We need a rover for the Mars-style field contests: a four-wheeled outdoor rover with a six-axis arm, driven over a radio link by an operator who can't see it. We build one a season. The rules allow 50 kg and a 1.2 m square on the ground with the arm parked. The course is loose soil with rocks up to 150 mm, and I want all four wheels to stay down on those. Leave at least 250 mm under the belly. It should do 1.2 m/s on the flat, climb a 20° slope with a load in the gripper, turn on the spot, and creep sideways along a control panel. The operator has to see ahead, look round to both sides and know the rover's position.

The arm has to carry 5 kg at full stretch on level ground, reach at least 1 m from its shoulder, and pick things off the ground in front of the wheels. Objects are up to 70 mm across. Other teams lend us tools, so keep the flange to ISO 9409-1-31.5-4-M5. Runs last 1.5 hours at about 300 W average from a 25.2 V supply. Rain and dust don't stop the contest. If anyone hits stop, or the power fails, nothing may roll away or drop, even on the slope.

We have the usual team workshop: saws, a lathe, a mill, welding, a sheet brake, several printers and an electronics bench. Local firms do casting, laser and water-jet cutting, tube bending, moulding, gear cutting, heat treatment and coating, and we can buy motors, gears and bearings from catalogues.

# The design

**Loads from the course**

I size for the rover plus its 5 kg load, 62 kg in all. That uses my own mass estimate of 57 kg, which is above the limit.

- Slope: 62 × 9.81 × sin 20° = 208 N. Rolling drag on loose soil, at a tenth of the weight, makes it about 265 N.
- Arm stretched forward: an estimated 25 kg on each front wheel. I allow 3 g for jolts, so 740 N.
- Shoulder: 5 × 9.81 × 1.15 = 56 N m from the payload. The arm's own weight brings this to an estimated 90 to 95 N m.

**Four wheels down, with an arm on the nose**

| Choice | Option | Verdict |
|---|---|---|
| Suspension | Rigid frame | A 150 mm rock under one wheel lifts another |
| | Springs | Need about 150 mm of travel, and the body nods as the arm swings |
| | Rocker each side, with differential | Chosen: follows the ground without springs |
| Differential | Bevel gears on the rocker axis | Fill the shafts that the leg cables use |
| | Bar across the rear wall | Chosen: two links and one pivot |
| Steering | Skid, or front wheels only | Cannot creep sideways |
| | All four wheels, ±90° | Chosen |
| Elbow drive | At the elbow | 1.6 kg of bought parts at 0.47 m adds 7 N m to the shoulder |
| | At the shoulder, with push rod | Chosen |

Wheelbase is 880 mm and track 680 mm. A 150 mm rock tilts one rocker by asin(150/880) = 9.8° against the other, so each turns 4.9° from the body. Rocks under diagonal wheels double that. The stops allow 20°.

**Legs and pivots**

Each leg is a 41.275 × 1.6 mm tube, bonded and cross-bolted at both ends. From its block to the wheel the lever is 335 mm: 740 N × 0.335 m = 248 N m, over a section modulus of 1,905 mm³, gives 130 MPa. 6061-T6 yields at 240 MPa or more and bears that, provided it isn't softened by welding. The pivot shafts have a 17 mm bore for the leg cables. Four 8 mm pins in arc slots stop each rocker.

**Steering that holds without a brake**

A 2.5:1 belt and a 40-tooth worm wheel give 100:1. The worm has a 4.35° lead, so it should lock itself. The 0.3 N m motor gives 30 N m before losses; I count on 10.

Each hub drive turns the axle through a loose tang. Two 6804 bearings carry the wheel, so wheel loads stay off the gearbox.

**An arm with its heavy drives low**

Base, shoulder and elbow share one module: frameless motor, spring brake, and a 160:1 strain wave reducer with its own crossed roller bearing. The elbow module turns a 72 mm crank, and a push rod completes a parallelogram. At full stretch the crank stands 27° from dead centre, so peak torque puts 190 / (0.072 × sin 27°) = 5.8 kN in the rod. The 12.7 × 16 mm rod buckles at about 8.4 kN with pinned ends. This linkage is why the elbow stops 35° short of straight.

Three 70 mm hollow-shaft actuators make up the wrist. Their flanges carry the required tool pattern.

| Axis | Needs | Has, rated / peak |
|---|---|---|
| Wheel | 265 N × 0.115 m / 4 = 7.6 N m | 9 / 18 |
| Steering | 25 kg, friction 0.8, 40 mm scrub arm: 8 N m | 10 / 15 |
| Base | Full reach across a 20° slope: about 36 N m | 105 / 190 |
| Shoulder, elbow | 90 to 95 N m, shared by both drives | 105 / 190 each |
| Forearm roll, wrist pitch | 5 kg at 0.30 m plus tool: about 16.5 N m | 20 / 50 |
| Tool roll | 5 kg held 50 mm off axis: 2.5 N m | 20 / 50 |
| Gripper | 5 kg at friction 0.3: 82 N a finger | about 170 N, from 650 N at the rod |

The large reducers take 140 N m average and 229 N m peak, above what their motors give.

**Making one of each**

For one rover a year I avoid hard tooling.

| Pieces | Material | Process, and what it asks |
|---|---|---|
| Frame tubes, knee and pivot plates | 6061-T6 | Sawn or laser-cut, then welded; rivet nuts, as the walls are too thin to tap |
| Walls, floor, deck | 5052-H32 | Laser-cut flat sheets, no bends |
| Legs, arm tubes | 6061-T6 | Sawn and drilled; bonded |
| Elbow plates, push rod | 6061-T6 | Laser-cut; fits bored or reamed afterwards |
| Leg clamps, steering blocks, fork, elbow head, rocker and wrist plates | 6061-T6 | Milled; cutter radii in pockets |
| Joint housings and caps, lids | 6061-T6 | Turned; fits grouped by chucking |
| Pivot shafts, steering spindles, axles, crank shaft | 7075-T6 | Turned |
| Rotor shafts; worms, elbow pin | Stainless 303; 420 | Turned; worms hardened and ground |
| Covers, mast feet, fingers | ASA | Printed; 2.4 mm walls on most covers, fingers solid |
| Mast camera's pane | Clear acrylic | Laser-cut flat, then warmed and bent over a wooden former covered with soft cloth, as a printed one would soften and mark it |
| Rims, drum shells | PETG | Printed; metal sleeves take the wheel screws |
| Tyres, inserts | Urethane rubber, foam | Cast round a moulded foam core |

Motors, reducers, wrist actuators, worm wheels, bearings, battery, cameras and radio are bought.

**Power, stop and cables**

The 25.2 V, 20 Ah battery holds 504 Wh. It feeds a 100 A fuse, a contactor and twelve fused branches. Two stop buttons in series drop the contactor and a separate enable line, which closes all ten brakes whatever the rail still holds. The steering worms and the gripper's lead screw have none. A brake chopper and resistor take braking energy when the battery is full or cut off.

Leg cables run through the rocker shafts and legs, then loop to each wheel. The arm's trunk leaves a socket in the front wall, keeps its slack in a strapped coil, and runs up the arm tube.

A depth camera under the nose looks ahead. A mast camera pans ±90°, and two satellite antennas give position and heading.

**Order of work**

1. Weld and coat the frame; fit the walls and deck.
2. Fit pivots, rockers, legs and differential.
3. Add the steering units, built on the bench, then the hubs and wheels.
4. Build the three joint modules; assemble the arm from base to gripper.
5. Fit the loaded floor from below, then roof and masts; wire the box from above, test the stop and close the hatch.

The hatch opens the box, and a round cap on each drum reaches that joint's driver.

**Check against the brief**

The model that follows lacks the weight cut, the limits against tipping and the adapter for the tool flange's rim that are asked for here. All three hold up its release, the adapter only until the lending teams confirm that they don't need it.

- 50 kg: **missed**. My estimate is 57 kg. The 50 kg in the program's spec is the class limit, not a weight I have reached. At least seven kilos must come out of it, from frame, running gear and arm alike. A parts list with weights from model and catalogues must show 50 kg at most, cables included, and the thinned pieces need new stress sums.
- 1.2 m square: met with the arm turned to the right, clear of the trunk's coil; under 1,115 × 915 mm at any steering angle. With the arm resting straight ahead it is 1,220 mm long.
- Belly clearance: met, 327 mm under the base cover. The wheel brackets hang to 63 mm, close beside the wheels.
- Wheels down on 150 mm rocks: met by the rocker travel. Grip to climb them: to be tested.
- Speed: met, 120 rpm × π × 0.23 m = 1.4 m/s.
- 20° climb: met on torque, 7.6 against 9 N m; traction to be tested. Safety from tipping there: **missed**. Reaching downhill, or braking there with the arm out, can tip the rover: at full stretch its centre of mass is only (62 − 50) / 62 × 880 = 170 mm behind the front axle, and (12 × 880 − 7 × 440) / 55 = 136 mm if the seven kilos come out of its middle. The computer must limit the reach, and the speed with the arm out, by the measured tilt; the limits are to be worked out from the height of the centre of mass, the soil's grip and a stop with all brakes shut.
- Turn on the spot, creep sideways: met; they need 52° and 90°.
- 5 kg at full stretch: met on rated torque and on grip. The two drives at the shoulder share 95 N m and give 105 each; the wrist has the least in hand, 16.5 of 20 N m. At peak torque the left elbow bearing sees an estimated 6 kN against 6.8 kN static, so the joint drivers must cap their torque at that peak and software must ramp every move of the arm; both are still to be set up. The trade asks for twice the grip needed. A 400 N pusher would give 105 N a finger, 1.3 times the need; the 650 N one gives 105 × 650 / 400 = 170 N, 2.1 times, and closes at 7 mm/s. At its 800 N peak, with the jaws wide open, a finger presses with 380 N. At its lower pin, 27 mm from the pad's middle, that is 10,300 N mm over a section modulus of 1,520 mm³, or 7 MPa; the pin itself presses on the plastic with an estimated 25 MPa. Solid ASA yields at about 40.
- Reach: met, 1,170 mm from shoulder to fingertips.
- Ground pick-up: met, up to 820 mm ahead of the shoulder with the tool plumb.
- 70 mm objects: met, the jaws open 80 mm.
- Tool flange: met in its four M5 threads, 20 mm pilot and pin hole; **missed** at the rim, which is 48 mm across where the standard has 40. Tools that centre on the rim need an adapter, which isn't in the model yet, unless the lending teams confirm that theirs centre in the pilot.
- 1.5 hours: met, 504 / 300 = 1.7 h, as long as the battery keeps nine tenths of its capacity.
- Stop and hold: wheel brakes hold 14 N m where the slope asks 6; base, shoulder and elbow brakes hold 190 N m. Met for these. The wrist brakes' holding torque and the worms' self-locking under vibration are to be tested. So is the gripper's hold on 5 kg without power, which rests on its self-locking lead screw alone; if that creeps back, the pusher needs a brake.
- Operator's view and position: fitted, but the radio mast hides a narrow strip of the mast camera's view to the left. Radio range is to be tested.
- Rain and dust: to be tested. The box has gaskets, filtered air and drains, but is not tight. An open slot would let rain and dust onto the mast camera, so a clear 1.5 mm pane is bonded over its window; glare is to be tested. The 1 mm running gap under the camera's dome stays open, above the head's drains.

design.py (build123d, millimetres) builds the pieces and their assembly, and ends with product, the parts list, where each made piece names the folder of its shop programs. Its other words: bodies: what moves as one, the first standing still; joins: how the copies of a body hold; joints: a tree, each at 0 in the pose drawn; stops: copies that meet at the end of a range; loops: pins that close a linkage; couples: gears, screws, belts and cables; rolls: how it runs on the floor; cables: drawn only; order: each copy with the way it comes from, and how far; show: about six seconds of the product at work; along: threaded on before the wire is fixed; yearly: how many are made in a year; spec: the ratings, loads, sizes and flows of such a product; drives: what moves each axis; tools: tool points with their payload; tolerances: datums, sizes and fits that matter, by piece. Part 1 of 6:

FILE: design.py
"""Four-wheeled rover with rocker legs, four-wheel steering and a six-axis arm.

x points to the rover's left, y to its rear, z up. The origin is on the ground under the rocker axis.
"""
from math import acos, atan, cos, degrees, hypot, pi, radians, sin, sqrt, tan

from build123d import *


def sind(angle):
    return sin(radians(angle))


def cosd(angle):
    return cos(radians(angle))


def tand(angle):
    return tan(radians(angle))


def polar(radius, angle, centre=(0, 0)):
    return (centre[0] + radius * cosd(angle), centre[1] + radius * sind(angle))


def bolt_circle(count, diameter, start=0):
    return [polar(diameter / 2, start + 360 * k / count) for k in range(count)]


def grid(xs, ys):
    return [(x, y) for x in xs for y in ys]


def both(size, centre=0):
    return (centre - size, centre + size)


def shifted(points, by):
    return [(x + by[0], y + by[1]) for x, y in points]


def flipped(spots):
    return [(x, -y) for x, y in spots]


# ---------------------------------------------------------------- stock and standard sizes
SKIN, FLOOR_T, DECK_T, PLATE_3, PLATE_5, PLATE_6, PLATE_8, PLATE_10, PLATE_13 = 1.52, 1.9, 2.28, 3.04, 4.76, 6.35, 7.94, 9.53, 12.7
WALL = 2.4  # printed covers
PITCH = {2: 0.4, 3: 0.5, 4: 0.7, 5: 0.8, 6: 1.0, 8: 1.25, 10: 1.5}
CLEAR = {2: 2.4, 3: 3.4, 4: 4.5, 5: 5.5, 6: 6.6, 8: 9.0, 10: 10.5}
TAP_DRILL = {2: 1.6, 3: 2.5, 4: 3.3, 5: 4.2, 6: 5.0, 8: 6.8, 10: 8.5}
CAP_HEAD = {2: 3.8, 3: 5.5, 4: 7.0, 5: 8.5, 6: 10.0}
KEY_SIZE = {2: 1.5, 3: 2.5, 4: 3, 5: 4, 6: 5}
NUT = {3: (5.5, 2.4, 4), 4: (7, 3.2, 5), 5: (8, 4.7, 6.2), 6: (10, 5.2, 7), 8: (13, 6.8, 9.2), 10: (16, 8.4, 11.4)}  # flats, steel, overall
WASHER, RIVET_NUT = {5: (5.3, 10, 1), 6: (6.4, 12, 1.6), 10: (10.5, 20, 2)}, {3: (5, 9), 5: (7, 12)}  # bore, outside, thickness; hole, length as set
WIDE_WASHER = {3: (3.2, 9, 0.8), 6: (6.4, 18, 1.6)}  # ISO 7093
BEARINGS = {"3202": (15, 35, 15.9), "3805": (25, 37, 10), "6001": (12, 28, 8), "6004": (20, 42, 12), "6005": (25, 47, 12), "6801": (12, 21, 5), "6802": (15, 24, 5), "6804": (20, 32, 7),
            "6805": (25, 37, 7), "6807": (35, 47, 7), "6901": (12, 24, 6)}
SEAT = {name: outside - (0.02 if outside > 30 else 0.01) for name, (_, outside, _) in BEARINGS.items()}  # a light press in aluminium
JOURNAL = {name: bore + 0.01 for name, (bore, _, _) in BEARINGS.items()}  # where the inner ring is pressed on too
RETAINING_GAP = 0.03  # what a journal is under its bearing's bore where the ring slides on, and is bonded with retaining compound
PILOT_HOLE = 2.3  # for 2.9 mm thread-forming screws
LEAD_IN, BOND_GAP = 0.5, 0.2  # chamfer at the mouth of a seat; what a bore is wider than the tube that is bonded into it with epoxy
EDGE_BREAK = 0.3  # chamfer on both faces of the laser-cut pieces that are too large to tumble; their solids leave it out
CENTRE = [(0, 0)]
LEAD_PORT, GROMMET_GRIP = 10, 0.8  # hole for a lead's grommet; what a grommet is thicker than its hole

# ---------------------------------------------------------------- body
TUBE, TUBE_WALL, TUBE_R = 19.05, 2.1, 1.5  # frame section
FRAME_X, FRAME_FRONT, FRAME_REAR, FRAME_NOSE, FRAME_LOW, POST_L = 238, -48, 378, -440, 388, 157
KNEE_Y, NOSE_ANGLE = -238, 21
RAIL_X, LOW_Z = FRAME_X - TUBE / 2, FRAME_LOW + TUBE / 2
DECK_Z = FRAME_LOW + TUBE
TOP_Z = DECK_Z + POST_L + TUBE / 2
ROOF_Z = TOP_Z + TUBE / 2
GASKET_T, GASKET_GAP = 1.5, 1  # free and squeezed
LID_Z = ROOF_Z + GASKET_GAP
BOX_LOW, BOX_TOP = FRAME_LOW - FLOOR_T, LID_Z + SKIN
FRONT_Y, REAR_Y, NOSE_Y = FRAME_FRONT + TUBE / 2, FRAME_REAR - TUBE / 2, FRAME_NOSE + TUBE / 2
NOSE_X = RAIL_X - (KNEE_Y - NOSE_Y) * tand(NOSE_ANGLE)
CHAMFER_L = (KNEE_Y - NOSE_Y) / cosd(NOSE_ANGLE)
CROSS_X, SEAM_Y = RAIL_X - TUBE / 2, FRAME_FRONT + TUBE
BEARER_X, FLOOR_TUBE_Y, HATCH_TUBE_Y = 72, 165, 236  # bearers and floor tube
HATCH_END = HATCH_TUBE_Y + 4.5  # the roof's seam lies on the cross tube and its gasket
KNEE_PLATE_L, KNEE_PLATE_W = 140, 36  # along each tube, and across at the knee
SIDE_SCREWS_Y, GUSSET_SCREWS_Y, POST_SCREWS_Z, FRONT_SCREW_Z = (-10, 75, 195, 345), (-220, -180, -130), (435, 525, 550), 455
WALL_SCREWS_X, ROOF_SCREWS_X, FLOOR_SCREWS_X = (-180, -60, 60, 180), (-150, 0, 150), both(150)
DECK_SCREWS_Y, CHAMFER_SCREWS, NOSE_SCREWS_X = (-200, -90), (50, 160), (-120, 0, 120)
FLOOR_SCREWS_Y, HATCH_SCREWS_Y = (40, 300), (20, 170)
SIDE_HOLES = grid(SIDE_SCREWS_Y, (LOW_Z, TOP_Z))
GUSSET_HOLES = grid(GUSSET_SCREWS_Y, [LOW_Z]) + grid([FRONT_Y], POST_SCREWS_Z)
FRONT_HOLES = grid(WALL_SCREWS_X, [TOP_Z]) + grid(both(RAIL_X), [FRONT_SCREW_Z])
REAR_HOLES = grid(WALL_SCREWS_X, (LOW_Z, TOP_Z))
FLOOR_HOLES = grid(both(RAIL_X), FLOOR_SCREWS_Y) + grid(FLOOR_SCREWS_X, (FRONT_Y, FLOOR_TUBE_Y, REAR_Y))
HATCH_HOLES = grid(both(RAIL_X), HATCH_SCREWS_Y) + grid(ROOF_SCREWS_X, (FRONT_Y, HATCH_TUBE_Y))
DECK_HOLES = (grid(both(RAIL_X), DECK_SCREWS_Y) + grid(NOSE_SCREWS_X, [NOSE_Y]) + grid(both(BEARER_X), DECK_SCREWS_Y[1:])
              + [(side * (RAIL_X - s * sind(NOSE_ANGLE)), KNEE_Y - s * cosd(NOSE_ANGLE)) for side in (1, -1) for s in CHAMFER_SCREWS])
SWITCH_HOLES = grid(ROOF_SCREWS_X[:2], [REAR_Y])
WINDOW_X, WINDOW_Y, PANE_LAP, PANE_T, TAPE_T = 209, (-19, 213), 5, 2, 1
FAN_Z, FAN, FAN_T, GRILLE_D, GRILLE_T = 503, 120, 25, 112, 2
FAN_HOLES = grid(both(52.5), both(52.5))  # 120 mm fan: holes on a 105 square
FILTER_T = 6  # the fan blows filtered air into the box, and it leaves by slots under two hoods on the rear wall
VENTS, VENT_SLOT, VENT_SLOTS = grid(both(135), [500]), (100, 6), grid([0], range(-45, 46, 15))
VENT_W, VENT_DEPTH, VENT_LAND, VENT_ENDS, VENT_SCREWS = 124, 22, 2, (-68, 60), grid(both(57), (-52, 37))
DATA_SOCKET, POWER_SOCKET, SOCKET_HOLES = (186, 545), (168, 490), grid(both(22), [0])
GLANDS, FLOOR_GLAND = grid(both(20), [425]), (10, -12)  # turret and underside cables
CHARGE_SOCKET = (-43, 437)  # upright in the rear wall
CHARGE_HOLES = shifted([(y, x) for x, y in SOCKET_HOLES], CHARGE_SOCKET)
TRUNK_D, MAST_LEAD_D, TIE_W, TIE_T = 13, 9, 20, 1.5
NOSE_CAMERA_X, NOSE_CAMERA_Z = 30, 355

BATTERY, BATTERY_AT, STRAP_W = (165, 95, 78), (-95, 92), 30
STRAP_HOLES = grid(both(104), [0])
BOARD, BOARD_AT, BOARD_T, BOARD_LIFT = (196, 80), (-42, 235), 1.6, 8
BOARD_HOLES, BOARD_OUTLETS, BOARD_TRUNK = grid((-93, 0, 93), both(35)), grid(range(-81, 46, 18), [12]), (72, 12)
BOARD_INLETS, BOARD_RETURNS, BOARD_CAN, BOARD_ENABLE = grid(both(14), [-29]), grid(both(80), [-29]), (91, 27), (-72, 35)
OUTLET_PEGS, TRUNK_PEGS = grid([3.18], both(8.02)), grid(both(13.72), [-3.18])  # Mega-Fit headers, 2 x 2 and 2 x 4
COMPUTER_AT, CONTACTOR_AT, FUSE_AT, CONTROL_FUSE_AT, CONVERTER_AT, RECEIVER_AT = (85, 60), (-175, 225), (-130, 5), (-70, 5), (110, 225), (90, 315)
COMPUTER_HOLES, UNIT_HOLES = grid(both(45), both(40)), grid([0], both(25))
START_RELAY_AT, SERVO_CONTROLLER_AT, CHOPPER_AT, RESISTOR_AT = (-170, 305), (-60, 315), (10, 315), (185, 267)
UNITS_AT = (CONTACTOR_AT, FUSE_AT, CONTROL_FUSE_AT, CONVERTER_AT, RECEIVER_AT, START_RELAY_AT, SERVO_CONTROLLER_AT, CHOPPER_AT)
RESISTOR, RESISTOR_FOOT, RESISTOR_HOLES, RESISTOR_TERMINALS = (60, 165, 30), 3, grid([0], both(75)), grid(both(12), [45])
FLOOR_DRAIN_D, FLOOR_DRAINS = 5, grid(both(205), (-20, 148)) + grid(both(140), (182, 352))  # in the corners of the front bay, and along the front and rear edges of the rear one
COMPUTER_PORTS = dict(zip(("CAN", "start", "nose camera", "mast camera", "servos", "GNSS", "wrist camera", "data", "radio", "first whip", "supply", "second whip"),
                          grid(range(-45, 46, 18), (11, 27))))
UNIT_SCREWS = shifted(COMPUTER_HOLES, COMPUTER_AT) + [hole for centre in UNITS_AT for hole in shifted(UNIT_HOLES, centre)]

# ---------------------------------------------------------------- masts and controls
BUTTONS, BUTTON_HOLE = grid((-134, -70, 4), [338]), 22.3  # IEC 60947-5-1 panel hole
WHIPS, ROOF_GROMMET = grid((122, 146), [340]), (123, 292)
STALK_Y, STALK_H, STALK_SCREW, PLANE_D, PUCK_SCREW, PUCK_FLANGE = 265, 76, 13, 98, 34, 2
STALK_HOLES, NOSE_CAMERA_HOLES = grid(both(RAIL_X), both(STALK_SCREW, STALK_Y)), grid(both(NOSE_CAMERA_X), [NOSE_Y])
MAST_AT, CAMERA_MAST_AT, FOOT_T = (190, 342), (-200, 340), 8
CAMERA_MAST_SCREW_X, MAST_SCREW_Y = 200, 318
MAST_HOLES = [(ROOF_SCREWS_X[2], REAR_Y)] + grid([RAIL_X], (MAST_SCREW_Y, REAR_Y))
CAMERA_MAST_HOLES = [(-CAMERA_MAST_SCREW_X, REAR_Y), (-RAIL_X, MAST_SCREW_Y)]
POLE_D, TOP_POLE_D, POLE_WALL = 25.4, 19.05, 1.2
SOCKET_D, SOCKET_H, POLE_IN, POLE_L, TOP_POLE_L, COUPLER_IN = 72, 175, 55, 155, 390, 35
COUPLER_D, SOCKET_PORT, MAST_TIE_Z = 32, 80, 845
SOCKET_REAR, SOCKET_LIP, COUPLER_SKIRT, COUPLER_BOSS, COUPLER_SCREWS = 54, 14, 70, 18, (-62, -44, 12, 28)
POLE_Z = BOX_TOP + SOCKET_H - POLE_IN
TOP_POLE_Z = POLE_Z + POLE_L + 5
RADIO, RADIO_Z, RADIO_SCREWS = (84, 37, 162), 1022, (50, 120)
CAMERA_POLE_IN, HEAD_Z, HEAD_SOCKET = 40, 785, 28
HEAD_D, HEAD_H, HEAD_SEAM, DOME_D, DOME_H, DOME_WINDOW, PAN_Z = 88, 87, 73, 80, 91, (5, 77), 89
DOME_LAP, DOME_LAND, DOME_PANE_T = 4, DOME_D / 2 + 0.5, 1.5  # the window's pane is bonded to a land round the slot, this far from the dome's middle
TILT_X, TILT_Y, TILT_Z, CAMERA_REACH, TILT_RANGE = -11, -8, 33, 8, (-35, 55)  # the lens stands close behind the window, and sees out over this whole range
SERVO_EARS, SERVO_EAR_Z, HORN_HOLES = grid([0], both(14.5, -6)), -7, grid(both(6), [0])

# ---------------------------------------------------------------- rockers and differential
TRACK, WHEELBASE, PIVOT_Z, LEG_SLOPE, ROCKER_SWING = 680, 880, 455, 14, 20
LEG_D, LEG_WALL, LEG_START, LEG_END, BLOCK, BLOCK_L = 41.275, 1.6, 42, 466, 47.625, 66
HUB_BOLTS, CLAMP_BOLTS = (58, 92), (412, 446)
PIVOT_D, PIVOT_L, PIVOT_PILOT, PIVOT_NOSE, HUB_PILOT = 75, 61, 44, 7.5, 36
STOP_R, STOP_PIN, STOP_DEPTH, STOP_COUNT = 31, (8, 24), 10, 4  # the stop bears both rockers' 220 N m with a wheel in the air
STOP_PINS = bolt_circle(STOP_COUNT, 2 * STOP_R)
PIVOT_HOLES, GUARD_SCREWS, GUARD_TOP = bolt_circle(4, 57, 45), (24, 38), 46
PIVOT_PINS = grid(both(7.5), both(30))  # in (y, z); these dowels take the stop's torque into the frame, 1.8 kN each
PIVOT_FACE = TRACK / 2 - BLOCK / 2 - PLATE_8 - FRAME_X - SKIN
BAR_Y, BAR_Z, BAR_ARM, BAR_SLEEVE = 412, 492, 282, (236, 262)
BAR_HUB_D, BAR_HUB_L, BAR_HOLES = 30, 40.5, bolt_circle(4, 41, 45)  # its bearings stand well apart, since the leaning links tilt the bar
SPACER_L = BAR_HUB_L - 2 * BEARINGS["6901"][2]
BAR_PIN, BAR_PIN_L, BAR_SEAT, BAR_SPACER_L = 12, 60, 28, 15  # the pin's shoulder enters the bar plate, and its spacer stands on that plate's bare face
BALL_W, CLAMP_W, ROD_END_NECK, JAM_NUT, LINK_D = 24, 54, 20, 4, 14.287
LINK_TOP = Vector(BAR_ARM, BAR_Y - BALL_W / 2, BAR_Z)
LINK_FOOT = Vector((TRACK - CLAMP_W - BALL_W) / 2 - WASHER[6][2], CLAMP_BOLTS[0] * cosd(LEG_SLOPE), PIVOT_Z - CLAMP_BOLTS[0] * sind(LEG_SLOPE))
LINK_SPAN = (LINK_TOP - LINK_FOOT).length
LINK_L = LINK_SPAN - 2 * (ROD_END_NECK + JAM_NUT)

# ---------------------------------------------------------------- steering units
STEER_ANGLES = (31, 0, 23, 0)  # front left, rear left, front right, rear right
STEER_Z, GEARBOX_H, LID_TOP, LID_D, GEAR_ROOM = 266, 40, 50, 90, 67
GEARBOX_BOLTS = grid(both(20), both(34.6))
MODULE, WHEEL_TEETH, GEAR_W, WORM_PITCH_D, WORM_L, BACKLASH = 1.5, 40, 12, 19.8, 26, 0.2
WORM_AT, WORM_BACK, WORM_ROOM, GEARBOX_FACE = (40, 20.5), -28, 25, 42
LEAD_ANGLE = 4.35
WORM_LEAD = pi * MODULE / cosd(LEAD_ANGLE)
BELT_SPAN, BELT_W, BELT_Z, PULLEY_TEETH, PULLEY_END, PULLEY_HUB = 54.2, 9, 48, (50, 20), 64, 18
BELT_ANGLE, BELT_TAKE_UP = 58, 2  # the motor slides along the belt to tension it
MOTOR_AT = polar(BELT_SPAN, BELT_ANGLE, WORM_AT)
MOTOR_HOLES, DRIVER_HOLES = bolt_circle(4, 30, BELT_ANGLE), grid(both(19), [0])
MOTOR_PLATE_HOLES = [(52, 34.5), (52, 6.5), (31, 5)]
SHELL_D, SHELL_LOW, CAN_R, CAN_FLAT, CAN_BACK, CAN_RECESS, COVER_EDGE, COVER_FACE = 104, -4, 45, 35, -55, 8, 17.3, 67
SHELL_TOP = LID_TOP + 0.2 + WALL
COVER_SCREWS = [polar(39, angle, MOTOR_AT) for angle in range(-46, 111, 39)]
CAN_SCREWS = COVER_SCREWS[::2]
SPINDLE_FOOT, SPINDLE_TOP, UPPER_BEARING, SENSOR_Z = -9, 45, 29, 47.2
SPINDLE_HOLES, SENSOR_HOLES, SENSOR_BOARD = bolt_circle(4, 39, 45), grid([0], both(25.5)), (20, 58)
SENSOR_WELL, SEAL_W, SEAL_SEAT = (44, 65), 3, 1.2  # the well lies wholly under the leg clamp, inside a gasket that is squeezed by a fifth
SENSOR_LEAD, SENSOR_PORT, SENSOR_ROOM = (7.5, -20), 6, 3  # the lead rises into the clamp through a grommet, beside the drain
CLAMP_AXIS = PIVOT_Z - WHEELBASE / 2 * tand(LEG_SLOPE) - STEER_Z - LID_TOP
LEG_AT_AXIS = WHEELBASE / 2 / cosd(LEG_SLOPE)

# ---------------------------------------------------------------- wheels
WHEEL_R, TYRE_W, RIM_R, RIBS, RIB_H, RIB_W, RIB_BOW, CROWN, CARCASS = 115, 100, 82, 34, 4.5, 9, 11, 9, 1.7
BEAD_W, BEAD_T, RIM_FLANGES = 10, 2.5, (2, 3)  # the tyre is stretched over the low inboard flange
BEAD_Z = TYRE_W / 2 - 2
RIM_WALLS, RIM_HAUNCH = (2.5, 5), (1.5, 4)  # the barrel thickens from its inboard edge to the web, and meets it in a haunch this high and long
BRACKET_Z, BRACKET_W, BRACKET_R = -64, 76, 52
BRACKET_H = STEER_Z + SPINDLE_FOOT - PLATE_10 - WHEEL_R
CAN_D, DRIVE_D, DRIVE_FLANGE, DRIVE_HOLES, TANG = 100, 78, 4, bolt_circle(4, 90, 45), 8  # hub drive
AXLE_BEARINGS, AXLE_END, HUB_FACE, SPOKE_T, SPOKES, WHEEL_HOLES = (-12, 12), -23.5, 32, 8, 6, bolt_circle(6, 50)
WHEEL_PILOT, WHEEL_FLANGE, WHEEL_SLEEVE = 30, 62, (5.3, 10)  # the screws clamp metal only, and the sleeves drive the printed web at 1.5 MPa
DRIVE_PORT, CLIP_Y, CLIP, CLIP_SCREW, PLUG_H = (0, 33), 42, (26, 38, 14), (8.5, 53), 11.5

# ---------------------------------------------------------------- arm
BASE_Y, SHOULDER_Y, SHOULDER_Z, UPPER_L, UPPER_LEAN = -300, -335, 542, 470, 7
FORE_L, FORE_OFFSET, FORE_DIP, CRANK_L, CRANK_LEAN = 400, 65, 50, 72, 48
ARM_PLATE_R, ARM_BOLTS = 150, grid(both(BEARER_X), both(105))
RING_D, RING_H, RING_FLOOR, RING_DRAINS = 138, 27, 9, (45, 135, 225, 315)  # the drains lie 8 under the reducer's seal
ARM_PLATE_SCREWS = grid(both(134), [-44])
CRUSH_SLEEVE = 12  # round each arm bolt inside its bearer
# Joint module of base, shoulder and elbow, measured from the reducer's output face
REDUCER_D, REDUCER_PILOT, REDUCER_SPIGOT, OUTPUT_D, OUTPUT_PILOT = 107, 86, 67, 64, 20
SEAT_Z, FLANGE_Z, HOUSING_Z, HOUSING_END, CAP_RIM, CAP_END, DRIVER_Z = -26, -34, -41, -70, -73, -75, -95
MOUNT_HOLES, REDUCER_HOLES, OUTPUT_HOLES = bolt_circle(6, 96), bolt_circle(3, 96, 30), bolt_circle(6, 50)
STATOR_D, STATOR_BORE, STATOR_Z, HOUSING_D = 70, 44, (-64, -50), 82
PILLAR_HOLES, BRAKE_HOLES, BRAKE_L = bolt_circle(3, 76, 90), bolt_circle(3, 48, 30), 14
FRONT_BEARING, REAR_BEARING, GENERATOR_Z, SHAFT_END = -45, -68, (-37, -20), -92
WAVE_WASHER, PRELOAD_GAP = (16.5, 20.5, 0.9), 0.6  # bore, outside, free height; fitted height. It preloads both rotor bearings, and lies flat under a greater thrust
REAR_SEAT, REAR_FLOOR = BEARINGS["6801"][1] + 0.01, REAR_BEARING - BEARINGS["6801"][2] - PRELOAD_GAP  # the rear bearing's outer ring slides in the cap
GENERATOR_FLAT, BRAKE_FLAT, JOINT_RATIO, OUTPUT_SPACER, OUTPUT_SPACER_D, REDUCER_TOP = 5, 4.3, 160, 10, 66, -2
DRIVER_SOCKETS, SOCKET_RISE = [(20, 28), (20, -28), (0, -34)], 9  # supply and CAN, either side; motor and brake
SOCKET_SIZE, PLUG_NOSE, PLUG_BODY = (11, 9), 6, 18  # a socket's width and depth; how far the supply plug enters it, and stands out of it
BASE_FACE = DECK_Z - SEAT_Z
TABLE_Z = BASE_FACE + OUTPUT_SPACER
FORK_X, FORK_GAP, FORK_Y, FORK_BOSS, FORK_ARCH, FORK_TOP, FORK_BOLT = 52, 38, 22, 33.5, 82, 122, 104
CHEEK_X = FORK_X + OUTPUT_SPACER - SEAT_Z
DRUM_L, DRUM_LOW, DRUM_TOP, DRUM_REAR, DRUM_FOOT, DRUM_NOSE = 71, TABLE_Z + PLATE_10 - SHOULDER_Z, 58, 68, -53, (-43, 0)
DRUM_SCREWS, DRUM_CAP_SCREWS = [(-74, 31), (-87, 0), (-72, -40), (-51.5, -80), (5, -83.5), (62, -80), (62, -36), (62, 8)], bolt_circle(3, 100, 90)
DRUM_CAP_H, DRUM_CAP_PLUGS = 7, bolt_circle(3, 24, 30)
CHEEK_SCREWS, CHEEK_DOWELS = (-40, -10, 20, 50), (-25, 35)  # up through the turntable
# A 5 mm pin through these holes sets the encoders' zero: turntable to base ring, cheek to fork, cheek to the crank pin's socket
ZERO_HOLE, BASE_ZERO, SHOULDER_ZERO, ELBOW_ZERO = 5.1, (0, -60), 64, polar(CRANK_L, -45)
ARM_TUBE, ARM_WALL, TUBE_PORT, COLLAR_H, COLLAR_PORT, COLLAR_SCREW, COLLAR_BOSS = 34.925, 2.1, 14, 43, 28, 24, 24
PLUG_D, PLUG_L, HEAD_X, HEAD_R, HEAD_DROP, HEAD_SCREW = 30.5, 40, 22, 21, 40, 20
CRANK_X, CRANK_W, CRANK_R, CRANK_HEX, CRANK_LUG, CRANK_SLIT, ROD_X, ELBOW_X = 20.5, 35, 21, 21, 27, 2, 21.6, 35.5
# At full reach the drive's peak torque puts 5.8 kN in the push rod, 6 kN on the left elbow bearing (6.8 kN static) and 200 MPa in the pin
ELBOW_PIN, ELBOW_STUB, ELBOW_SHIM = BEARINGS["3202"][0], 12, 1
CRANK_JOURNAL = BEARINGS["3805"][0] - 0.02  # the fork's double-row bearing takes most of the push rod's reaction, and slides on this journal
HEAD_BOSS = ELBOW_X - ELBOW_SHIM
HEAD_SEAT = HEAD_BOSS - BEARINGS["3202"][2]
PINCH_SCREWS, ROD_HOLES = grid([-19], both(8, CRANK_W / 2)), grid((135, 235, 335), [0])
ROD_PIN, CRANK_PIN_L, CRANK_PIN_IN, TAIL_PIN_L, TAIL_PIN_IN = 10, 35, 20, 80, 2.5  # shoulder screws, and how deep their shoulders are sunk
TAIL_ANGLE = CRANK_LEAN + FORE_DIP - 90
TAIL = (-CRANK_L * cosd(TAIL_ANGLE), -CRANK_L * sind(TAIL_ANGLE))
BULKHEAD_S, BULKHEAD_LOW, BULKHEAD_SCREWS, BULKHEAD_DOWELS = 28, -47, (33, 44, 55), (24, 70)
HOOD_W, HOOD_R, HOOD_EDGE, HOOD_PORT, CONE_END, CONE_D = 89.4, 47, 40, -46, 143, 62
HOOD_SCREWS, CONE_SCREWS, HOOD_MOUTH, CONE_MOUTH = grid(both(18), [37]), [polar(40.5, angle) for angle in (38, 90, 142)], -20, 62
HOOD_SLOTS, HOOD_SLOT_Z, HOOD_SLOT = (-43, 0, 43), -3, (14, 3.5, 1.2)  # angles from the crest; length, width and depth
ACTUATOR_D, ACTUATOR_L, ACTUATOR_NOSE, ACTUATOR_HOLES = 70, 60, 2, bolt_circle(4, 61, 45)
ACTUATOR_PILOT, ACTUATOR_BORE = 53, 12
FLANGE_HOLES, FLANGE_PIN, FLANGE_PILOT = bolt_circle(4, 31.5, 45), polar(31.5 / 2, 90), 20  # ISO 9409-1-31.5-4-M5
ROLL_HOLES, ROLL_NOSE = bolt_circle(6, 42), 140
FORE_TUBE, FORE_BOLTS, FORE_PORTS, COLLARS = (143, 332), (155, 308), (170, 282), ((146, 186), (269, 330))
WRIST_X, WRIST_DROP, CRADLE_R, CRADLE_FLOOR = (-43.5, 28.5), 54, 39, 7
WRIST_SCREWS, WRIST_DOWELS, IDLE_FLOAT = both(6), both(15), 0.5  # the dowels carry the pitch torque, 1.7 kN each at its peak
TOOL_DROP = WRIST_DROP + PLATE_10 + ACTUATOR_L + ACTUATOR_NOSE
WRIST_DECK_Y, WRIST_DECK_REAR, CAMERA_BOX_SCREWS, JAW_LEAD_Y = 38, 31, both(11), -46
CRADLE_SEAMS, SEAM_W, SEAM_DEPTH, SEAM_ARC, SEAM_CUTTER = (-14, -28), 1, 0.5, 100, 40
# Gripper, measured down from the tool flange
TOOL_D, ADAPTER_H, RING_END, DISC_END, GRIPPER_BLOCK, TOOL_HOLES = 76, 28, -43, -50, -68, grid(both(16.5), both(28.5))
JAW_GAP, JAW_BOLTS, JAW_LINK, JAW_SHUT, JAW_SWING, JAW_LAYER = 16, grid(both(29), [-60]), 43, -13, 58, 5
JAW_PIVOT, IDLER_OFFSET, FINGER_L, FINGER_W, PAD_T, PUSHER_HOLES = (22, -104), (18, 14), 46, 21, 2, grid(both(18), [0])
IDLER_PIVOT = (JAW_PIVOT[0] + IDLER_OFFSET[0], JAW_PIVOT[1] + IDLER_OFFSET[1])
JAW_STROKE = 2 * JAW_PIVOT[0] * tand(JAW_SWING / 2)
CROSSHEAD_Z = JAW_PIVOT[1] + JAW_STROKE / 2
KNUCKLE = polar(JAW_LINK, JAW_SHUT - 90, JAW_PIVOT)

# ================================================================ features
UP, DOWN = (Align.CENTER, Align.CENTER, Align.MIN), (Align.CENTER, Align.CENTER, Align.MAX)
X, Y, Z = Vector(1, 0, 0), Vector(0, 1, 0), Vector(0, 0, 1)


def top(z):
    """A face that looks up."""
    return Plane.XY.offset(z)


def under(z):
    """A face that looks down; its y runs against the piece's."""
    return Plane((0, 0, z), x_dir=X, z_dir=-Z)


def side(x, way=1):
    """A face that looks along x; it is read in (y, z), or (-y, z) if it looks the other way."""
    return Plane((x, 0, 0), x_dir=Y * way, z_dir=X * way)


def front(y, way=1):
    """A face that looks toward -y; it is read in (x, z), or (-x, z) if it looks the other way."""
    return Plane((0, y, 0), x_dir=X * way, z_dir=-Y * way)


def turned(*profile, mode=Mode.ADD):
    """Revolves the corners (diameter, z) about Z. A third figure chamfers that corner."""
    corners = [Vector(d / 2, z) for d, z, *_ in profile]
    points = []
    for k, corner in enumerate(corners):
        neighbours = (corners[k - 1], corners[(k + 1) % len(corners)])
        points += [corner + (n - corner).normalized() * profile[k][2] for n in neighbours] if len(profile[k]) > 2 else [corner]
    with BuildSketch(Plane.XZ) as section:
        Polygon(*[(p.X, p.Y) for p in points], align=None)
    revolve(section.sketch, Axis.Z, mode=mode)


def block(xs, ys, zs, mode=Mode.ADD):
    with Locations((min(xs), min(ys), min(zs))):
        Box(*(abs(b - a) for a, b in (xs, ys, zs)), align=Align.MIN, mode=mode)


def bosses(face, spots, diameter, height):
    with Locations(face), Locations(*spots):
        Cylinder(diameter / 2, height, align=UP)


def drilled(face, spots, diameter, depth):
    with Locations(face), Locations(*spots):
        Cylinder(diameter / 2, depth, align=DOWN, mode=Mode.SUBTRACT)


def seated(face, spots, diameter, depth, lead_in=LEAD_IN):
    """Bores with a chamfer at the mouth."""
    drilled(face, spots, diameter, depth)
    with Locations(face), Locations(*spots):
        Cone(diameter / 2, diameter / 2 + lead_in, lead_in, align=DOWN, mode=Mode.SUBTRACT)


def tapped(face, spots, size, depth):
    """Blind threads, with the tap drill three pitches deeper."""
    drilled(face, spots, size, depth)
    drilled(face, spots, TAP_DRILL[size], depth + 3 * PITCH[size])


def reamed(face, spots, dowel, depth):
    """Blind holes that grip a dowel, with the drill's point below."""
    drilled(face, spots, dowel - 0.02, depth)
    with Locations(face.offset(-depth)), Locations(*spots):
        Cone(0, dowel / 2 - 0.1, 0.3 * dowel, align=DOWN, mode=Mode.SUBTRACT)


def sunk(face, spots, size, depth):
    """Holes for ISO 10642 countersunk screws."""
    drilled(face, spots, CLEAR[size], depth)
    with Locations(face), Locations(*spots):
        Cone(CLEAR[size] / 2, 1.12 * size, 1.12 * size - CLEAR[size] / 2, align=DOWN, mode=Mode.SUBTRACT)


def pierced(spots, diameter):
    """Round holes in the sketch at hand."""
    with Locations(*spots):
        Circle(diameter / 2, mode=Mode.SUBTRACT)


def panel(xs, ys, radius=0, mode=Mode.ADD):
    """A rectangle between two x and two y, in the sketch at hand."""
    with Locations((sum(xs) / 2, sum(ys) / 2)):
        sizes = (abs(xs[1] - xs[0]), abs(ys[1] - ys[0]))
        RectangleRounded(*sizes, radius, mode=mode) if radius else Rectangle(*sizes, mode=mode)


def outline(*corners):
    """A polygon through the corners (x, y), counter-clockwise. A third figure rounds that corner."""
    with BuildSketch() as shape:
        Polygon(*[c[:2] for c in corners], align=None)
        for x, y, *radius in corners:
            if radius:
                fillet(shape.vertices().sort_by_distance((x, y, 0))[0], radius[0])
    return shape.sketch


def belted(*wheels):
    """The outline of a band round the wheels (x, y, radius), counter-clockwise."""
    runs = []
    for (ax, ay, ar), (bx, by, br) in zip(wheels, wheels[1:] + wheels[:1]):
        way = Vector(bx - ax, by - ay)
        out = way.normalized().rotate(Axis.Z, -degrees(acos((ar - br) / way.length)))
        runs.append((Vector(ax, ay) + out * ar, Vector(bx, by) + out * br))
    with BuildSketch() as shape:
        with BuildLine():
            for (start, end), (onward, _) in zip(runs, runs[1:] + runs[:1]):
                Line(start, end)
                TangentArc(end, onward, tangent=end - start)
        make_face()
    return shape.sketch


def keyseat(face, centre, width, length, depth):
    """A round-ended key slot along the face's y."""
    with BuildSketch(face) as slot:
        with Locations(centre):
            SlotOverall(length, width, rotation=90)
    extrude(slot.sketch, -depth, mode=Mode.SUBTRACT)


# ================================================================ frame and box
def square_tube(start, end, mitres=(0, 0), across=(), upright=(), gusset=()):
    """A frame tube along X, drilled for rivet nuts through both walls so that it serves either side."""
    with BuildPart() as tube:
        with BuildSketch(side(start - TUBE)):
            RectangleRounded(TUBE, TUBE, TUBE_R)
            Rectangle(TUBE - 2 * TUBE_WALL, TUBE - 2 * TUBE_WALL, mode=Mode.SUBTRACT)
        extrude(amount=end - start + 2 * TUBE)
        first, last = (TUBE * tand(m) for m in mitres)
        with BuildSketch():
            Polygon((start - first, -TUBE), (end - last, -TUBE), (end + last, TUBE), (start + first, TUBE), align=None)
        extrude(amount=TUBE, both=True, mode=Mode.INTERSECT)
        for face, stations, size in ((front(-TUBE / 2), across, 3), (top(TUBE / 2), upright, 3), (front(-TUBE / 2), gusset, 5)):
            if stations:
                drilled(face, grid(stations, [0]), RIVET_NUT[size][0], TUBE)
    return tube.part


KNEE_MITRE, NOSE_MITRE = NOSE_ANGLE / 2, (90 - NOSE_ANGLE) / 2


def make_low_rail():
    return square_tube(KNEE_Y, FRAME_REAR, (KNEE_MITRE, 0), SIDE_SCREWS_Y, DECK_SCREWS_Y + FLOOR_SCREWS_Y, GUSSET_SCREWS_Y)


def make_top_rail():
    return square_tube(FRAME_FRONT, FRAME_REAR, across=SIDE_SCREWS_Y, upright=(*HATCH_SCREWS_Y, *both(STALK_SCREW, STALK_Y), MAST_SCREW_Y, REAR_Y))


def make_chamfer_tube():
    return square_tube(0, CHAMFER_L, (-KNEE_MITRE, NOSE_MITRE), upright=CHAMFER_SCREWS)


def make_nose_tube():
    return square_tube(-NOSE_X, NOSE_X, (NOSE_MITRE, -NOSE_MITRE), upright=NOSE_SCREWS_X + both(NOSE_CAMERA_X))


def make_cross_tube():
    return square_tube(-CROSS_X, CROSS_X, across=WALL_SCREWS_X, upright=ROOF_SCREWS_X + both(CAMERA_MAST_SCREW_X))


def make_floor_tube():
    return square_tube(-CROSS_X, CROSS_X, upright=FLOOR_SCREWS_X)


def make_post():
    return square_tube(0, POST_L, upright=[FRONT_SCREW_Z - DECK_Z], gusset=[z - DECK_Z for z in POST_SCREWS_Z])


def make_deck_bearer():
    bolts = [(BASE_Y + y, 0) for x, y in ARM_BOLTS if x > 0]
    with BuildPart() as bearer:
        add(square_tube(FRAME_NOSE + TUBE, FRAME_FRONT, upright=DECK_SCREWS_Y[1:]))
        drilled(top(TUBE / 2), bolts, CLEAR[6], TUBE_WALL)
        drilled(under(-TUBE / 2), bolts, CRUSH_SLEEVE + 0.2, TUBE_WALL)
    return bearer.part


def make_crush_sleeve():
    """Goes in through the bearer's lower wall and stands under its upper one, so that the bolt clamps solid metal."""
    with BuildPart() as sleeve:
        turned((CLEAR[6], 0), (CRUSH_SLEEVE, 0, 0.2), (CRUSH_SLEEVE, TUBE - TUBE_WALL, 0.2), (CLEAR[6], TUBE - TUBE_WALL))
    return sleeve.part


def make_knee_plate():
    """Flush with the tubes' top and bottom, and welded in the vee of their corners: the arm at full reach stresses the knee to 20 MPa."""
    x, y = polar(KNEE_PLATE_L, KNEE_MITRE)
    with BuildPart() as plate:
        with BuildSketch():
            add(outline((0, 0), (x, y), (x, KNEE_PLATE_W, 8), (-x, KNEE_PLATE_W, 8), (-x, y)))
        extrude(amount=PLATE_5)
    return plate.part


def make_pivot_plate():
    with BuildPart() as plate:
        with BuildSketch():
            panel((SEAM_Y, 40), (DECK_Z - PIVOT_Z, DECK_Z + POST_L - PIVOT_Z))
            pierced(CENTRE, PIVOT_PILOT + 0.3)
            pierced(PIVOT_HOLES, CLEAR[5])
            pierced(PIVOT_PINS, 5.98)
        extrude(amount=PLATE_6)
    return plate.part


def make_bar_plate():
    with BuildPart() as plate:
        with BuildSketch():
            panel(both(22), (DECK_Z - BAR_Z, DECK_Z + POST_L - BAR_Z))
            pierced(CENTRE, BAR_PIN)
        extrude(amount=PLATE_6)
    return plate.part


def make_side_panel():
    with BuildPart() as wall:
        with BuildSketch():
            panel((SEAM_Y, FRAME_REAR + SKIN), (BOX_LOW, BOX_TOP), 1)
            pierced(SIDE_HOLES, CLEAR[3])
            pierced([(0, PIVOT_Z)], PIVOT_PILOT + 0.6)
            pierced(shifted(PIVOT_HOLES, (0, PIVOT_Z)), CLEAR[5])
            pierced(shifted(PIVOT_PINS, (0, PIVOT_Z)), 7)
        extrude(amount=SKIN)
    return wall.part


def make_gusset():
    """Ties the deck, and the arm on it, back to the top of the box."""
    with BuildPart() as gusset:
        with BuildSketch():
            add(outline((KNEE_Y, BOX_LOW, 2), (SEAM_Y - 0.3, BOX_LOW, 1), (SEAM_Y - 0.3, BOX_TOP, 1), (-85, BOX_TOP, 8), (KNEE_Y, 425, 8)))
            add(outline((-190, 425, 6), (-75, 425, 6), (-75, 545, 6)), mode=Mode.SUBTRACT)
            pierced(GUSSET_HOLES, CLEAR[5])
        extrude(amount=SKIN)
    return gusset.part


def make_front_panel():
    with BuildPart() as wall:
        with BuildSketch():
            panel(both(FRAME_X - 0.3), (DECK_Z + 0.4, BOX_TOP), 1)
            pierced(FRONT_HOLES, CLEAR[3])
            pierced([(0, FAN_Z)], GRILLE_D + 0.6)
            pierced(shifted(FAN_HOLES, (0, FAN_Z)), CLEAR[4])
            pierced(GLANDS, 16.2)
            for x, z in (DATA_SOCKET, POWER_SOCKET):
                panel(both(15.3, x), both(8.3, z), 1, Mode.SUBTRACT)
                pierced(shifted(SOCKET_HOLES, (x, z)), CLEAR[3])
        extrude(amount=SKIN)
    return wall.part


def make_rear_panel():
    with BuildPart() as wall:
        with BuildSketch():
            panel(both(FRAME_X - 0.3), (BOX_LOW, BOX_TOP), 1)
            pierced(REAR_HOLES, CLEAR[3])
            pierced([(0, BAR_Z)], BAR_SEAT + 1)
            panel(both(8.3, CHARGE_SOCKET[0]), both(15.3, CHARGE_SOCKET[1]), 1, Mode.SUBTRACT)
            pierced(CHARGE_HOLES, CLEAR[3])
            for vent in VENTS:
                pierced(shifted(VENT_SCREWS, vent), CLEAR[3])
                with Locations(*shifted(VENT_SLOTS, vent)):
                    SlotOverall(*VENT_SLOT, mode=Mode.SUBTRACT)
        extrude(amount=SKIN)
    return wall.part


def make_vent_hood():
    """Bedded in sealant on the rear wall, and open only downward."""
    low, high = VENT_ENDS
    with BuildPart() as hood:
        for inset, mode in ((0, Mode.ADD), (WALL, Mode.SUBTRACT)):
            with BuildSketch(side(inset - VENT_W / 2)):
                crest, depth = high - 1.2 * inset, VENT_DEPTH - inset
                add(outline((low, 0), (crest, 0), (crest, VENT_LAND), (crest - (depth - VENT_LAND) / 2, depth), (low, depth)))
            extrude(amount=VENT_W - 2 * inset, mode=mode)
        bosses(top(0), VENT_SCREWS, 8, VENT_DEPTH)
        drilled(under(0), flipped(VENT_SCREWS), PILOT_HOLE, 12)
    return hood.part


def make_floor():
    with BuildPart() as floor:
        with BuildSketch():
            panel(both(FRAME_X - 0.3), (FRAME_FRONT, FRAME_REAR - 0.3), 2)
            pierced(FLOOR_HOLES, CLEAR[3])
            pierced([FLOOR_GLAND], 16.2)
            pierced(UNIT_SCREWS + shifted(STRAP_HOLES, BATTERY_AT) + shifted(RESISTOR_HOLES, RESISTOR_AT), CLEAR[4])
            pierced(FLOOR_DRAINS, FLOOR_DRAIN_D)
            pierced(shifted(BOARD_HOLES, BOARD_AT), 4.2)  # clinch standoffs
        extrude(amount=FLOOR_T)
    return floor.part


def window(lap, mode=Mode.ADD):
    panel(both(WINDOW_X + lap), (WINDOW_Y[0] - lap, WINDOW_Y[1] + lap), 6 + lap, mode)


def make_hatch_frame():
    with BuildPart() as frame:
        with BuildSketch():
            panel(both(FRAME_X - 0.3), (FRAME_FRONT + 0.3, HATCH_END), 2)
            window(0, Mode.SUBTRACT)
            pierced(HATCH_HOLES, CLEAR[3])
        extrude(amount=SKIN)
    return frame.part


def make_hatch_pane():
    with BuildPart() as pane:
        with BuildSketch():
            window(PANE_LAP)
        extrude(amount=PANE_T)
    return pane.part


def make_pane_tape():
    """Adhesive foam that lets pane and frame grow unequally."""
    with BuildPart() as tape:
        with BuildSketch():
            window(PANE_LAP)
            window(0, Mode.SUBTRACT)
        extrude(amount=TAPE_T)
    return tape.part


ROOF_HOLES = HATCH_HOLES + SWITCH_HOLES + MAST_HOLES + CAMERA_MAST_HOLES + STALK_HOLES


def make_roof_gasket():
    """Self-adhesive closed-cell foam on the top tubes, under hatch, switch panel and the seam between them."""
    with BuildPart() as gasket:
        with BuildSketch():
            panel(both(FRAME_X - 0.3), (FRAME_FRONT + 0.3, FRAME_REAR - 0.3), 2)
            for start, end in ((FRONT_Y, HATCH_TUBE_Y), (HATCH_TUBE_Y, REAR_Y)):
                panel(both(CROSS_X), (start + TUBE / 2, end - TUBE / 2), 2, Mode.SUBTRACT)
            pierced(ROOF_HOLES, CLEAR[3])
        extrude(amount=GASKET_T)
    return gasket.part


def make_switch_panel():
    with BuildPart() as roof:
        with BuildSketch():
            panel(both(FRAME_X - 0.3), (HATCH_END + 0.5, FRAME_REAR - 0.3), 2)
            pierced(SWITCH_HOLES + MAST_HOLES + CAMERA_MAST_HOLES + STALK_HOLES, CLEAR[3])
            pierced(BUTTONS, BUTTON_HOLE)
            pierced(WHIPS, CLEAR[6])
            pierced([CAMERA_MAST_AT], 33)
            pierced([MAST_AT], 16.2)
            with Locations(ROOF_GROMMET):
                SlotOverall(44, 20, mode=Mode.SUBTRACT)
        extrude(amount=SKIN)
    return roof.part


def make_deck():
    inset, rear = 4, FRAME_FRONT - SKIN - 0.4
    edge, nose = FRAME_X - 0.3, FRAME_NOSE + inset
    knee = KNEE_Y + 8
    tip = edge - (knee - nose) * tand(NOSE_ANGLE)
    with BuildPart() as deck:
        with BuildSketch():
            add(outline((-tip, nose, 8), (tip, nose, 8), (edge, knee, 8), (edge, rear, 1), (-edge, rear, 1), (-edge, knee, 8)))
            pierced(DECK_HOLES, CLEAR[3])
            pierced([(0, BASE_Y)], REDUCER_PILOT + 0.6)
            for holes, size in ((MOUNT_HOLES, 5), (ARM_BOLTS, 6), (ARM_PLATE_SCREWS, 6)):
                pierced(shifted(holes, (0, BASE_Y)), CLEAR[size])
        extrude(amount=DECK_T)
    return deck.part


def make_fan_grille():
    with BuildPart() as grille:
        with BuildSketch():
            RectangleRounded(FAN, FAN, 6)
            pierced(FAN_HOLES, CLEAR[4])
        extrude(amount=GRILLE_T)
        bosses(top(GRILLE_T), CENTRE, GRILLE_D, SKIN + 1)
        with BuildSketch():
            with Locations(*[polar(8 * k, 40) for k in range(-6, 7)]):
                Rectangle(5, FAN, rotation=40)
            Circle(GRILLE_D / 2 - 3, mode=Mode.INTERSECT)
            with Locations(*[polar(24 * k, 130) for k in (-1, 0, 1)]):
                Rectangle(FAN, 2, rotation=40, mode=Mode.SUBTRACT)
        extrude(amount=10, mode=Mode.SUBTRACT)
    return grille.part


def make_nose_camera_housing():
    """Hangs under the nose tube; the camera's face is at z = 0."""
    rise = FRAME_LOW - NOSE_CAMERA_Z
    with BuildPart() as housing:
        with BuildSketch():
            RectangleRounded(102, 34, 7)
        extrude(amount=-30)
        with BuildSketch(side(-40)):
            add(outline((10, -30), (10, -12), (rise - 5, -27), (rise, -27), (rise, -48), (rise - 5, -48), (rise - 5, -30)))
        extrude(amount=80)
        with BuildSketch():
            SlotOverall(90.6, 25.6)
        extrude(amount=-26, mode=Mode.SUBTRACT)
        drilled(under(-30), grid(both(22.5), [0]), CLEAR[3], 4)
        drilled(under(-30), [(36, 0)], 10, 4)
        drilled(front(rise - 5), grid(both(NOSE_CAMERA_X), [-38]), CLEAR[3], 5)
    return housing.part


# ================================================================ on the box's floor
def make_battery_cradle():
    length, width, _ = BATTERY
    with BuildPart() as cradle:
        with BuildSketch():
            RectangleRounded(length + 7, width + 7, 6)
        extrude(amount=18)
        with BuildSketch():
            RectangleRounded(2 * STRAP_HOLES[1][0] + 20, STRAP_W, 4)
            pierced(STRAP_HOLES, CLEAR[4])
        extrude(amount=3)
        with BuildSketch(top(3)):
            RectangleRounded(length + 1, width + 1, 3)
        extrude(amount=15, mode=Mode.SUBTRACT)
    return cradle.part


STRAP_X, STRAP_END, STRAP_R, STRAP_H = BATTERY[0] / 2 + 4.5, STRAP_HOLES[1][0] + 9, 2, BATTERY[2] + 2


def make_battery_strap():
    height, t = STRAP_H, SKIN
    with BuildPart() as strap:
        with BuildSketch(Plane.XZ):
            add(outline((0, height), (STRAP_X, height, STRAP_R), (STRAP_X, 0, STRAP_R + t), (STRAP_END, 0), (STRAP_END, t),
                        (STRAP_X + t, t, STRAP_R), (STRAP_X + t, height + t, STRAP_R + t), (0, height + t)))
            mirror(about=Plane.YZ)
        extrude(amount=STRAP_W / 2, both=True)
        drilled(top(t), STRAP_HOLES, CLEAR[4], t)
    return strap.part


def make_battery_pad():
    """Squeezed by a third under the strap."""
    with BuildPart() as pad:
        with BuildSketch():
            RectangleRounded(BATTERY[0] - 20, STRAP_W - 2, 3)
        extrude(amount=3)
    return pad.part


def make_power_board():
    with BuildPart() as board:
        with BuildSketch():
            RectangleRounded(*BOARD, 3)
            pierced(BOARD_HOLES, 3.2)
            pierced([peg for outlet in BOARD_OUTLETS for peg in shifted(OUTLET_PEGS, outlet)] + shifted(TRUNK_PEGS, BOARD_TRUNK), 3)
        extrude(amount=BOARD_T)
    return board.part


# ================================================================ masts
def round_tube(diameter, wall, start, end):
    bosses(top(start), CENTRE, diameter, end - start)
    drilled(top(end), CENTRE, diameter - 2 * wall, end - start)


def make_mast_socket():
    holes = shifted(MAST_HOLES, (-MAST_AT[0], -MAST_AT[1]))
    with BuildPart() as socket:
        with BuildSketch():
            panel((-38, 47), (-39, 12), 5)
            panel((-47, 47), (12, SOCKET_REAR), 3)
            panel((-38, 47), (0, 20))
        extrude(amount=FOOT_T)
        with BuildSketch():  # the lip behind the rear wall
            panel(both(47), (SOCKET_REAR - 7, SOCKET_REAR), 3)
        extrude(amount=-SOCKET_LIP)
        turned((0, FOOT_T), (SOCKET_D + 3.5, FOOT_T), (SOCKET_D, FOOT_T + 4), (SOCKET_D, SOCKET_H - 11), (SOCKET_D + 6, SOCKET_H - 8), (SOCKET_D + 6, SOCKET_H, 1), (0, SOCKET_H))
        turned((0, 0), (26, 0), (26, 8), (SOCKET_D - 7, 30), (SOCKET_D - 7, SOCKET_PORT + 10), (20, SOCKET_H - POLE_IN - 5), (20, SOCKET_H - POLE_IN), (POLE_D + 0.3, SOCKET_H - POLE_IN),
               (POLE_D + 0.3, SOCKET_H - 1), (POLE_D + 2, SOCKET_H), (0, SOCKET_H), mode=Mode.SUBTRACT)
        drilled(top(FOOT_T), holes, CLEAR[3], FOOT_T)
        block((0, 47), both(2.5), (0, 3), Mode.SUBTRACT)  # what comes in along the lead drains over the roof's edge; a gland keeps it out of the box
        drilled(side(SOCKET_D / 2), [(0, SOCKET_PORT)], 13, 10)
    return socket.part

def make_mast_pole():
    with BuildPart() as pole:
        round_tube(POLE_D, POLE_WALL, 0, POLE_L)
        drilled(side(POLE_D / 2), [(0, POLE_L + z) for z in COUPLER_SCREWS if z < 0], CLEAR[2], 4)
    return pole.part


def make_mast_coupler():
    with BuildPart() as coupler:
        turned((0, -COUPLER_SKIRT), (POLE_D + 4, -COUPLER_SKIRT), (COUPLER_D + 6, -46), (COUPLER_D + 6, -COUPLER_IN), (COUPLER_D, 3 - COUPLER_IN), (COUPLER_D, 10), (26, COUPLER_IN + 5),
               (0, COUPLER_IN + 5))
        bosses(side(0), grid([0], COUPLER_SCREWS), 7, COUPLER_BOSS)
        drilled(side(COUPLER_BOSS + 2), grid([0], COUPLER_SCREWS), 5, 2)
        drilled(side(COUPLER_BOSS), grid([0], COUPLER_SCREWS), 1.7, COUPLER_BOSS)  # the screws' tips pin both poles
        seated(under(-COUPLER_SKIRT), CENTRE, POLE_D + 0.3, COUPLER_SKIRT)
        seated(top(COUPLER_IN + 5), CENTRE, TOP_POLE_D + 0.3, COUPLER_IN)
        drilled(top(5), CENTRE, 14, 5)
    return coupler.part


def make_top_pole():
    with BuildPart() as pole:
        round_tube(TOP_POLE_D, POLE_WALL, 0, TOP_POLE_L)
        drilled(side(TOP_POLE_D / 2), [(0, POLE_Z + POLE_L + z - TOP_POLE_Z) for z in COUPLER_SCREWS if z > 0], CLEAR[2], 4)
        drilled(front(-TOP_POLE_D / 2), [(0, RADIO_Z - TOP_POLE_Z + z) for z in RADIO_SCREWS], CLEAR[4], TOP_POLE_D)
    return pole.part


def make_pole_plug():
    """Shuts the top pole, and bears the radio's screws."""
    screws = [RADIO_Z + z - TOP_POLE_Z - TOP_POLE_L for z in RADIO_SCREWS]
    foot, d = screws[0] - 12, TOP_POLE_D - 2 * POLE_WALL - 0.3
    with BuildPart() as plug:
        turned((0, foot), (d, foot, 1), (d, 0), (TOP_POLE_D, 0), (TOP_POLE_D, 3, 1), (0, 3))
        drilled(front(-d / 2), grid([0], screws), CLEAR[4], d)
    return plug.part


def make_camera_mast_foot():
    holes = shifted(CAMERA_MAST_HOLES, (-CAMERA_MAST_AT[0], -CAMERA_MAST_AT[1]))
    with BuildPart() as foot:
        with BuildSketch():
            panel((-37, 22), (-30, 37), 6)
            pierced(holes, CLEAR[3])
        extrude(amount=FOOT_T)
        bosses(under(0), CENTRE, 32.4, CAMERA_POLE_IN + 3)
        drilled(top(FOOT_T), CENTRE, POLE_D + 0.3, FOOT_T + CAMERA_POLE_IN)
        drilled(top(0), CENTRE, 20, CAMERA_POLE_IN + 3)
    return foot.part


def make_camera_pole():
    with BuildPart() as pole:
        round_tube(POLE_D, POLE_WALL, 0, HEAD_Z + HEAD_SOCKET - BOX_TOP + CAMERA_POLE_IN)
    return pole.part


def make_head_base():
    seat = PAN_Z + SERVO_EAR_Z - 2
    with BuildPart() as base:
        turned((POLE_D + 0.3, 0, 0.6), (58, 0, 2), (58, 11), (HEAD_D, 15, 2), (HEAD_D, HEAD_H, 3), (DOME_D - 2, HEAD_H), (DOME_D - 2, HEAD_H - 4),
               (HEAD_D - 2 * WALL, HEAD_H - 8), (HEAD_D - 2 * WALL, HEAD_SOCKET + 4), (18, HEAD_SOCKET + 4), (18, HEAD_SOCKET + 12), (12, HEAD_SOCKET + 12), (12, HEAD_SOCKET),
               (POLE_D + 0.3, HEAD_SOCKET))
        turned((HEAD_D, HEAD_SEAM - SEAM_W), (HEAD_D, HEAD_SEAM + SEAM_W), (HEAD_D - 2 * SEAM_DEPTH, HEAD_SEAM), mode=Mode.SUBTRACT)
        drilled(top(HEAD_SOCKET + 4), grid(both(36), [0]), 4, HEAD_SOCKET)  # rain drains here, and the collar keeps it out of the pole
        for x, y in SERVO_EARS:  # posts of the pan servo
            way = 1 if y > 0 else -1
            block(both(7), (y - 2.2 * way, y + 7 * way), (HEAD_SOCKET + 4, seat))
        drilled(top(seat), SERVO_EARS, 1.7, 8)
    return base.part


DOME_FACES, DOME_SCREW = (side(DOME_D / 2), front(DOME_D / 2, -1)), [(0, 6)]


def make_pan_plate():  # it lies inside the dome
    wall = TILT_X + SERVO_EAR_Z - 2
    with BuildPart() as plate:
        bosses(top(0), CENTRE, DOME_D - 2 * WALL - 0.4, 3)
        block((wall - 6, wall), both(11, TILT_Y), (3, TILT_Z + 13))
        block((wall - 6, wall), both(6.6, TILT_Y), both(12.3, TILT_Z - 6), Mode.SUBTRACT)
        drilled(side(wall), shifted(SERVO_EARS, (TILT_Y, TILT_Z)), 1.7, 6)
        block((28, 37.3), both(4), (3, 11))
        block(both(4), (28, 37.3), (3, 11))
        for face in DOME_FACES:
            drilled(face, DOME_SCREW, 1.7, 11)
        drilled(top(3), HORN_HOLES, CLEAR[2], 3)
        drilled(top(3), [(14, 14)], 10, 3)
    return plate.part
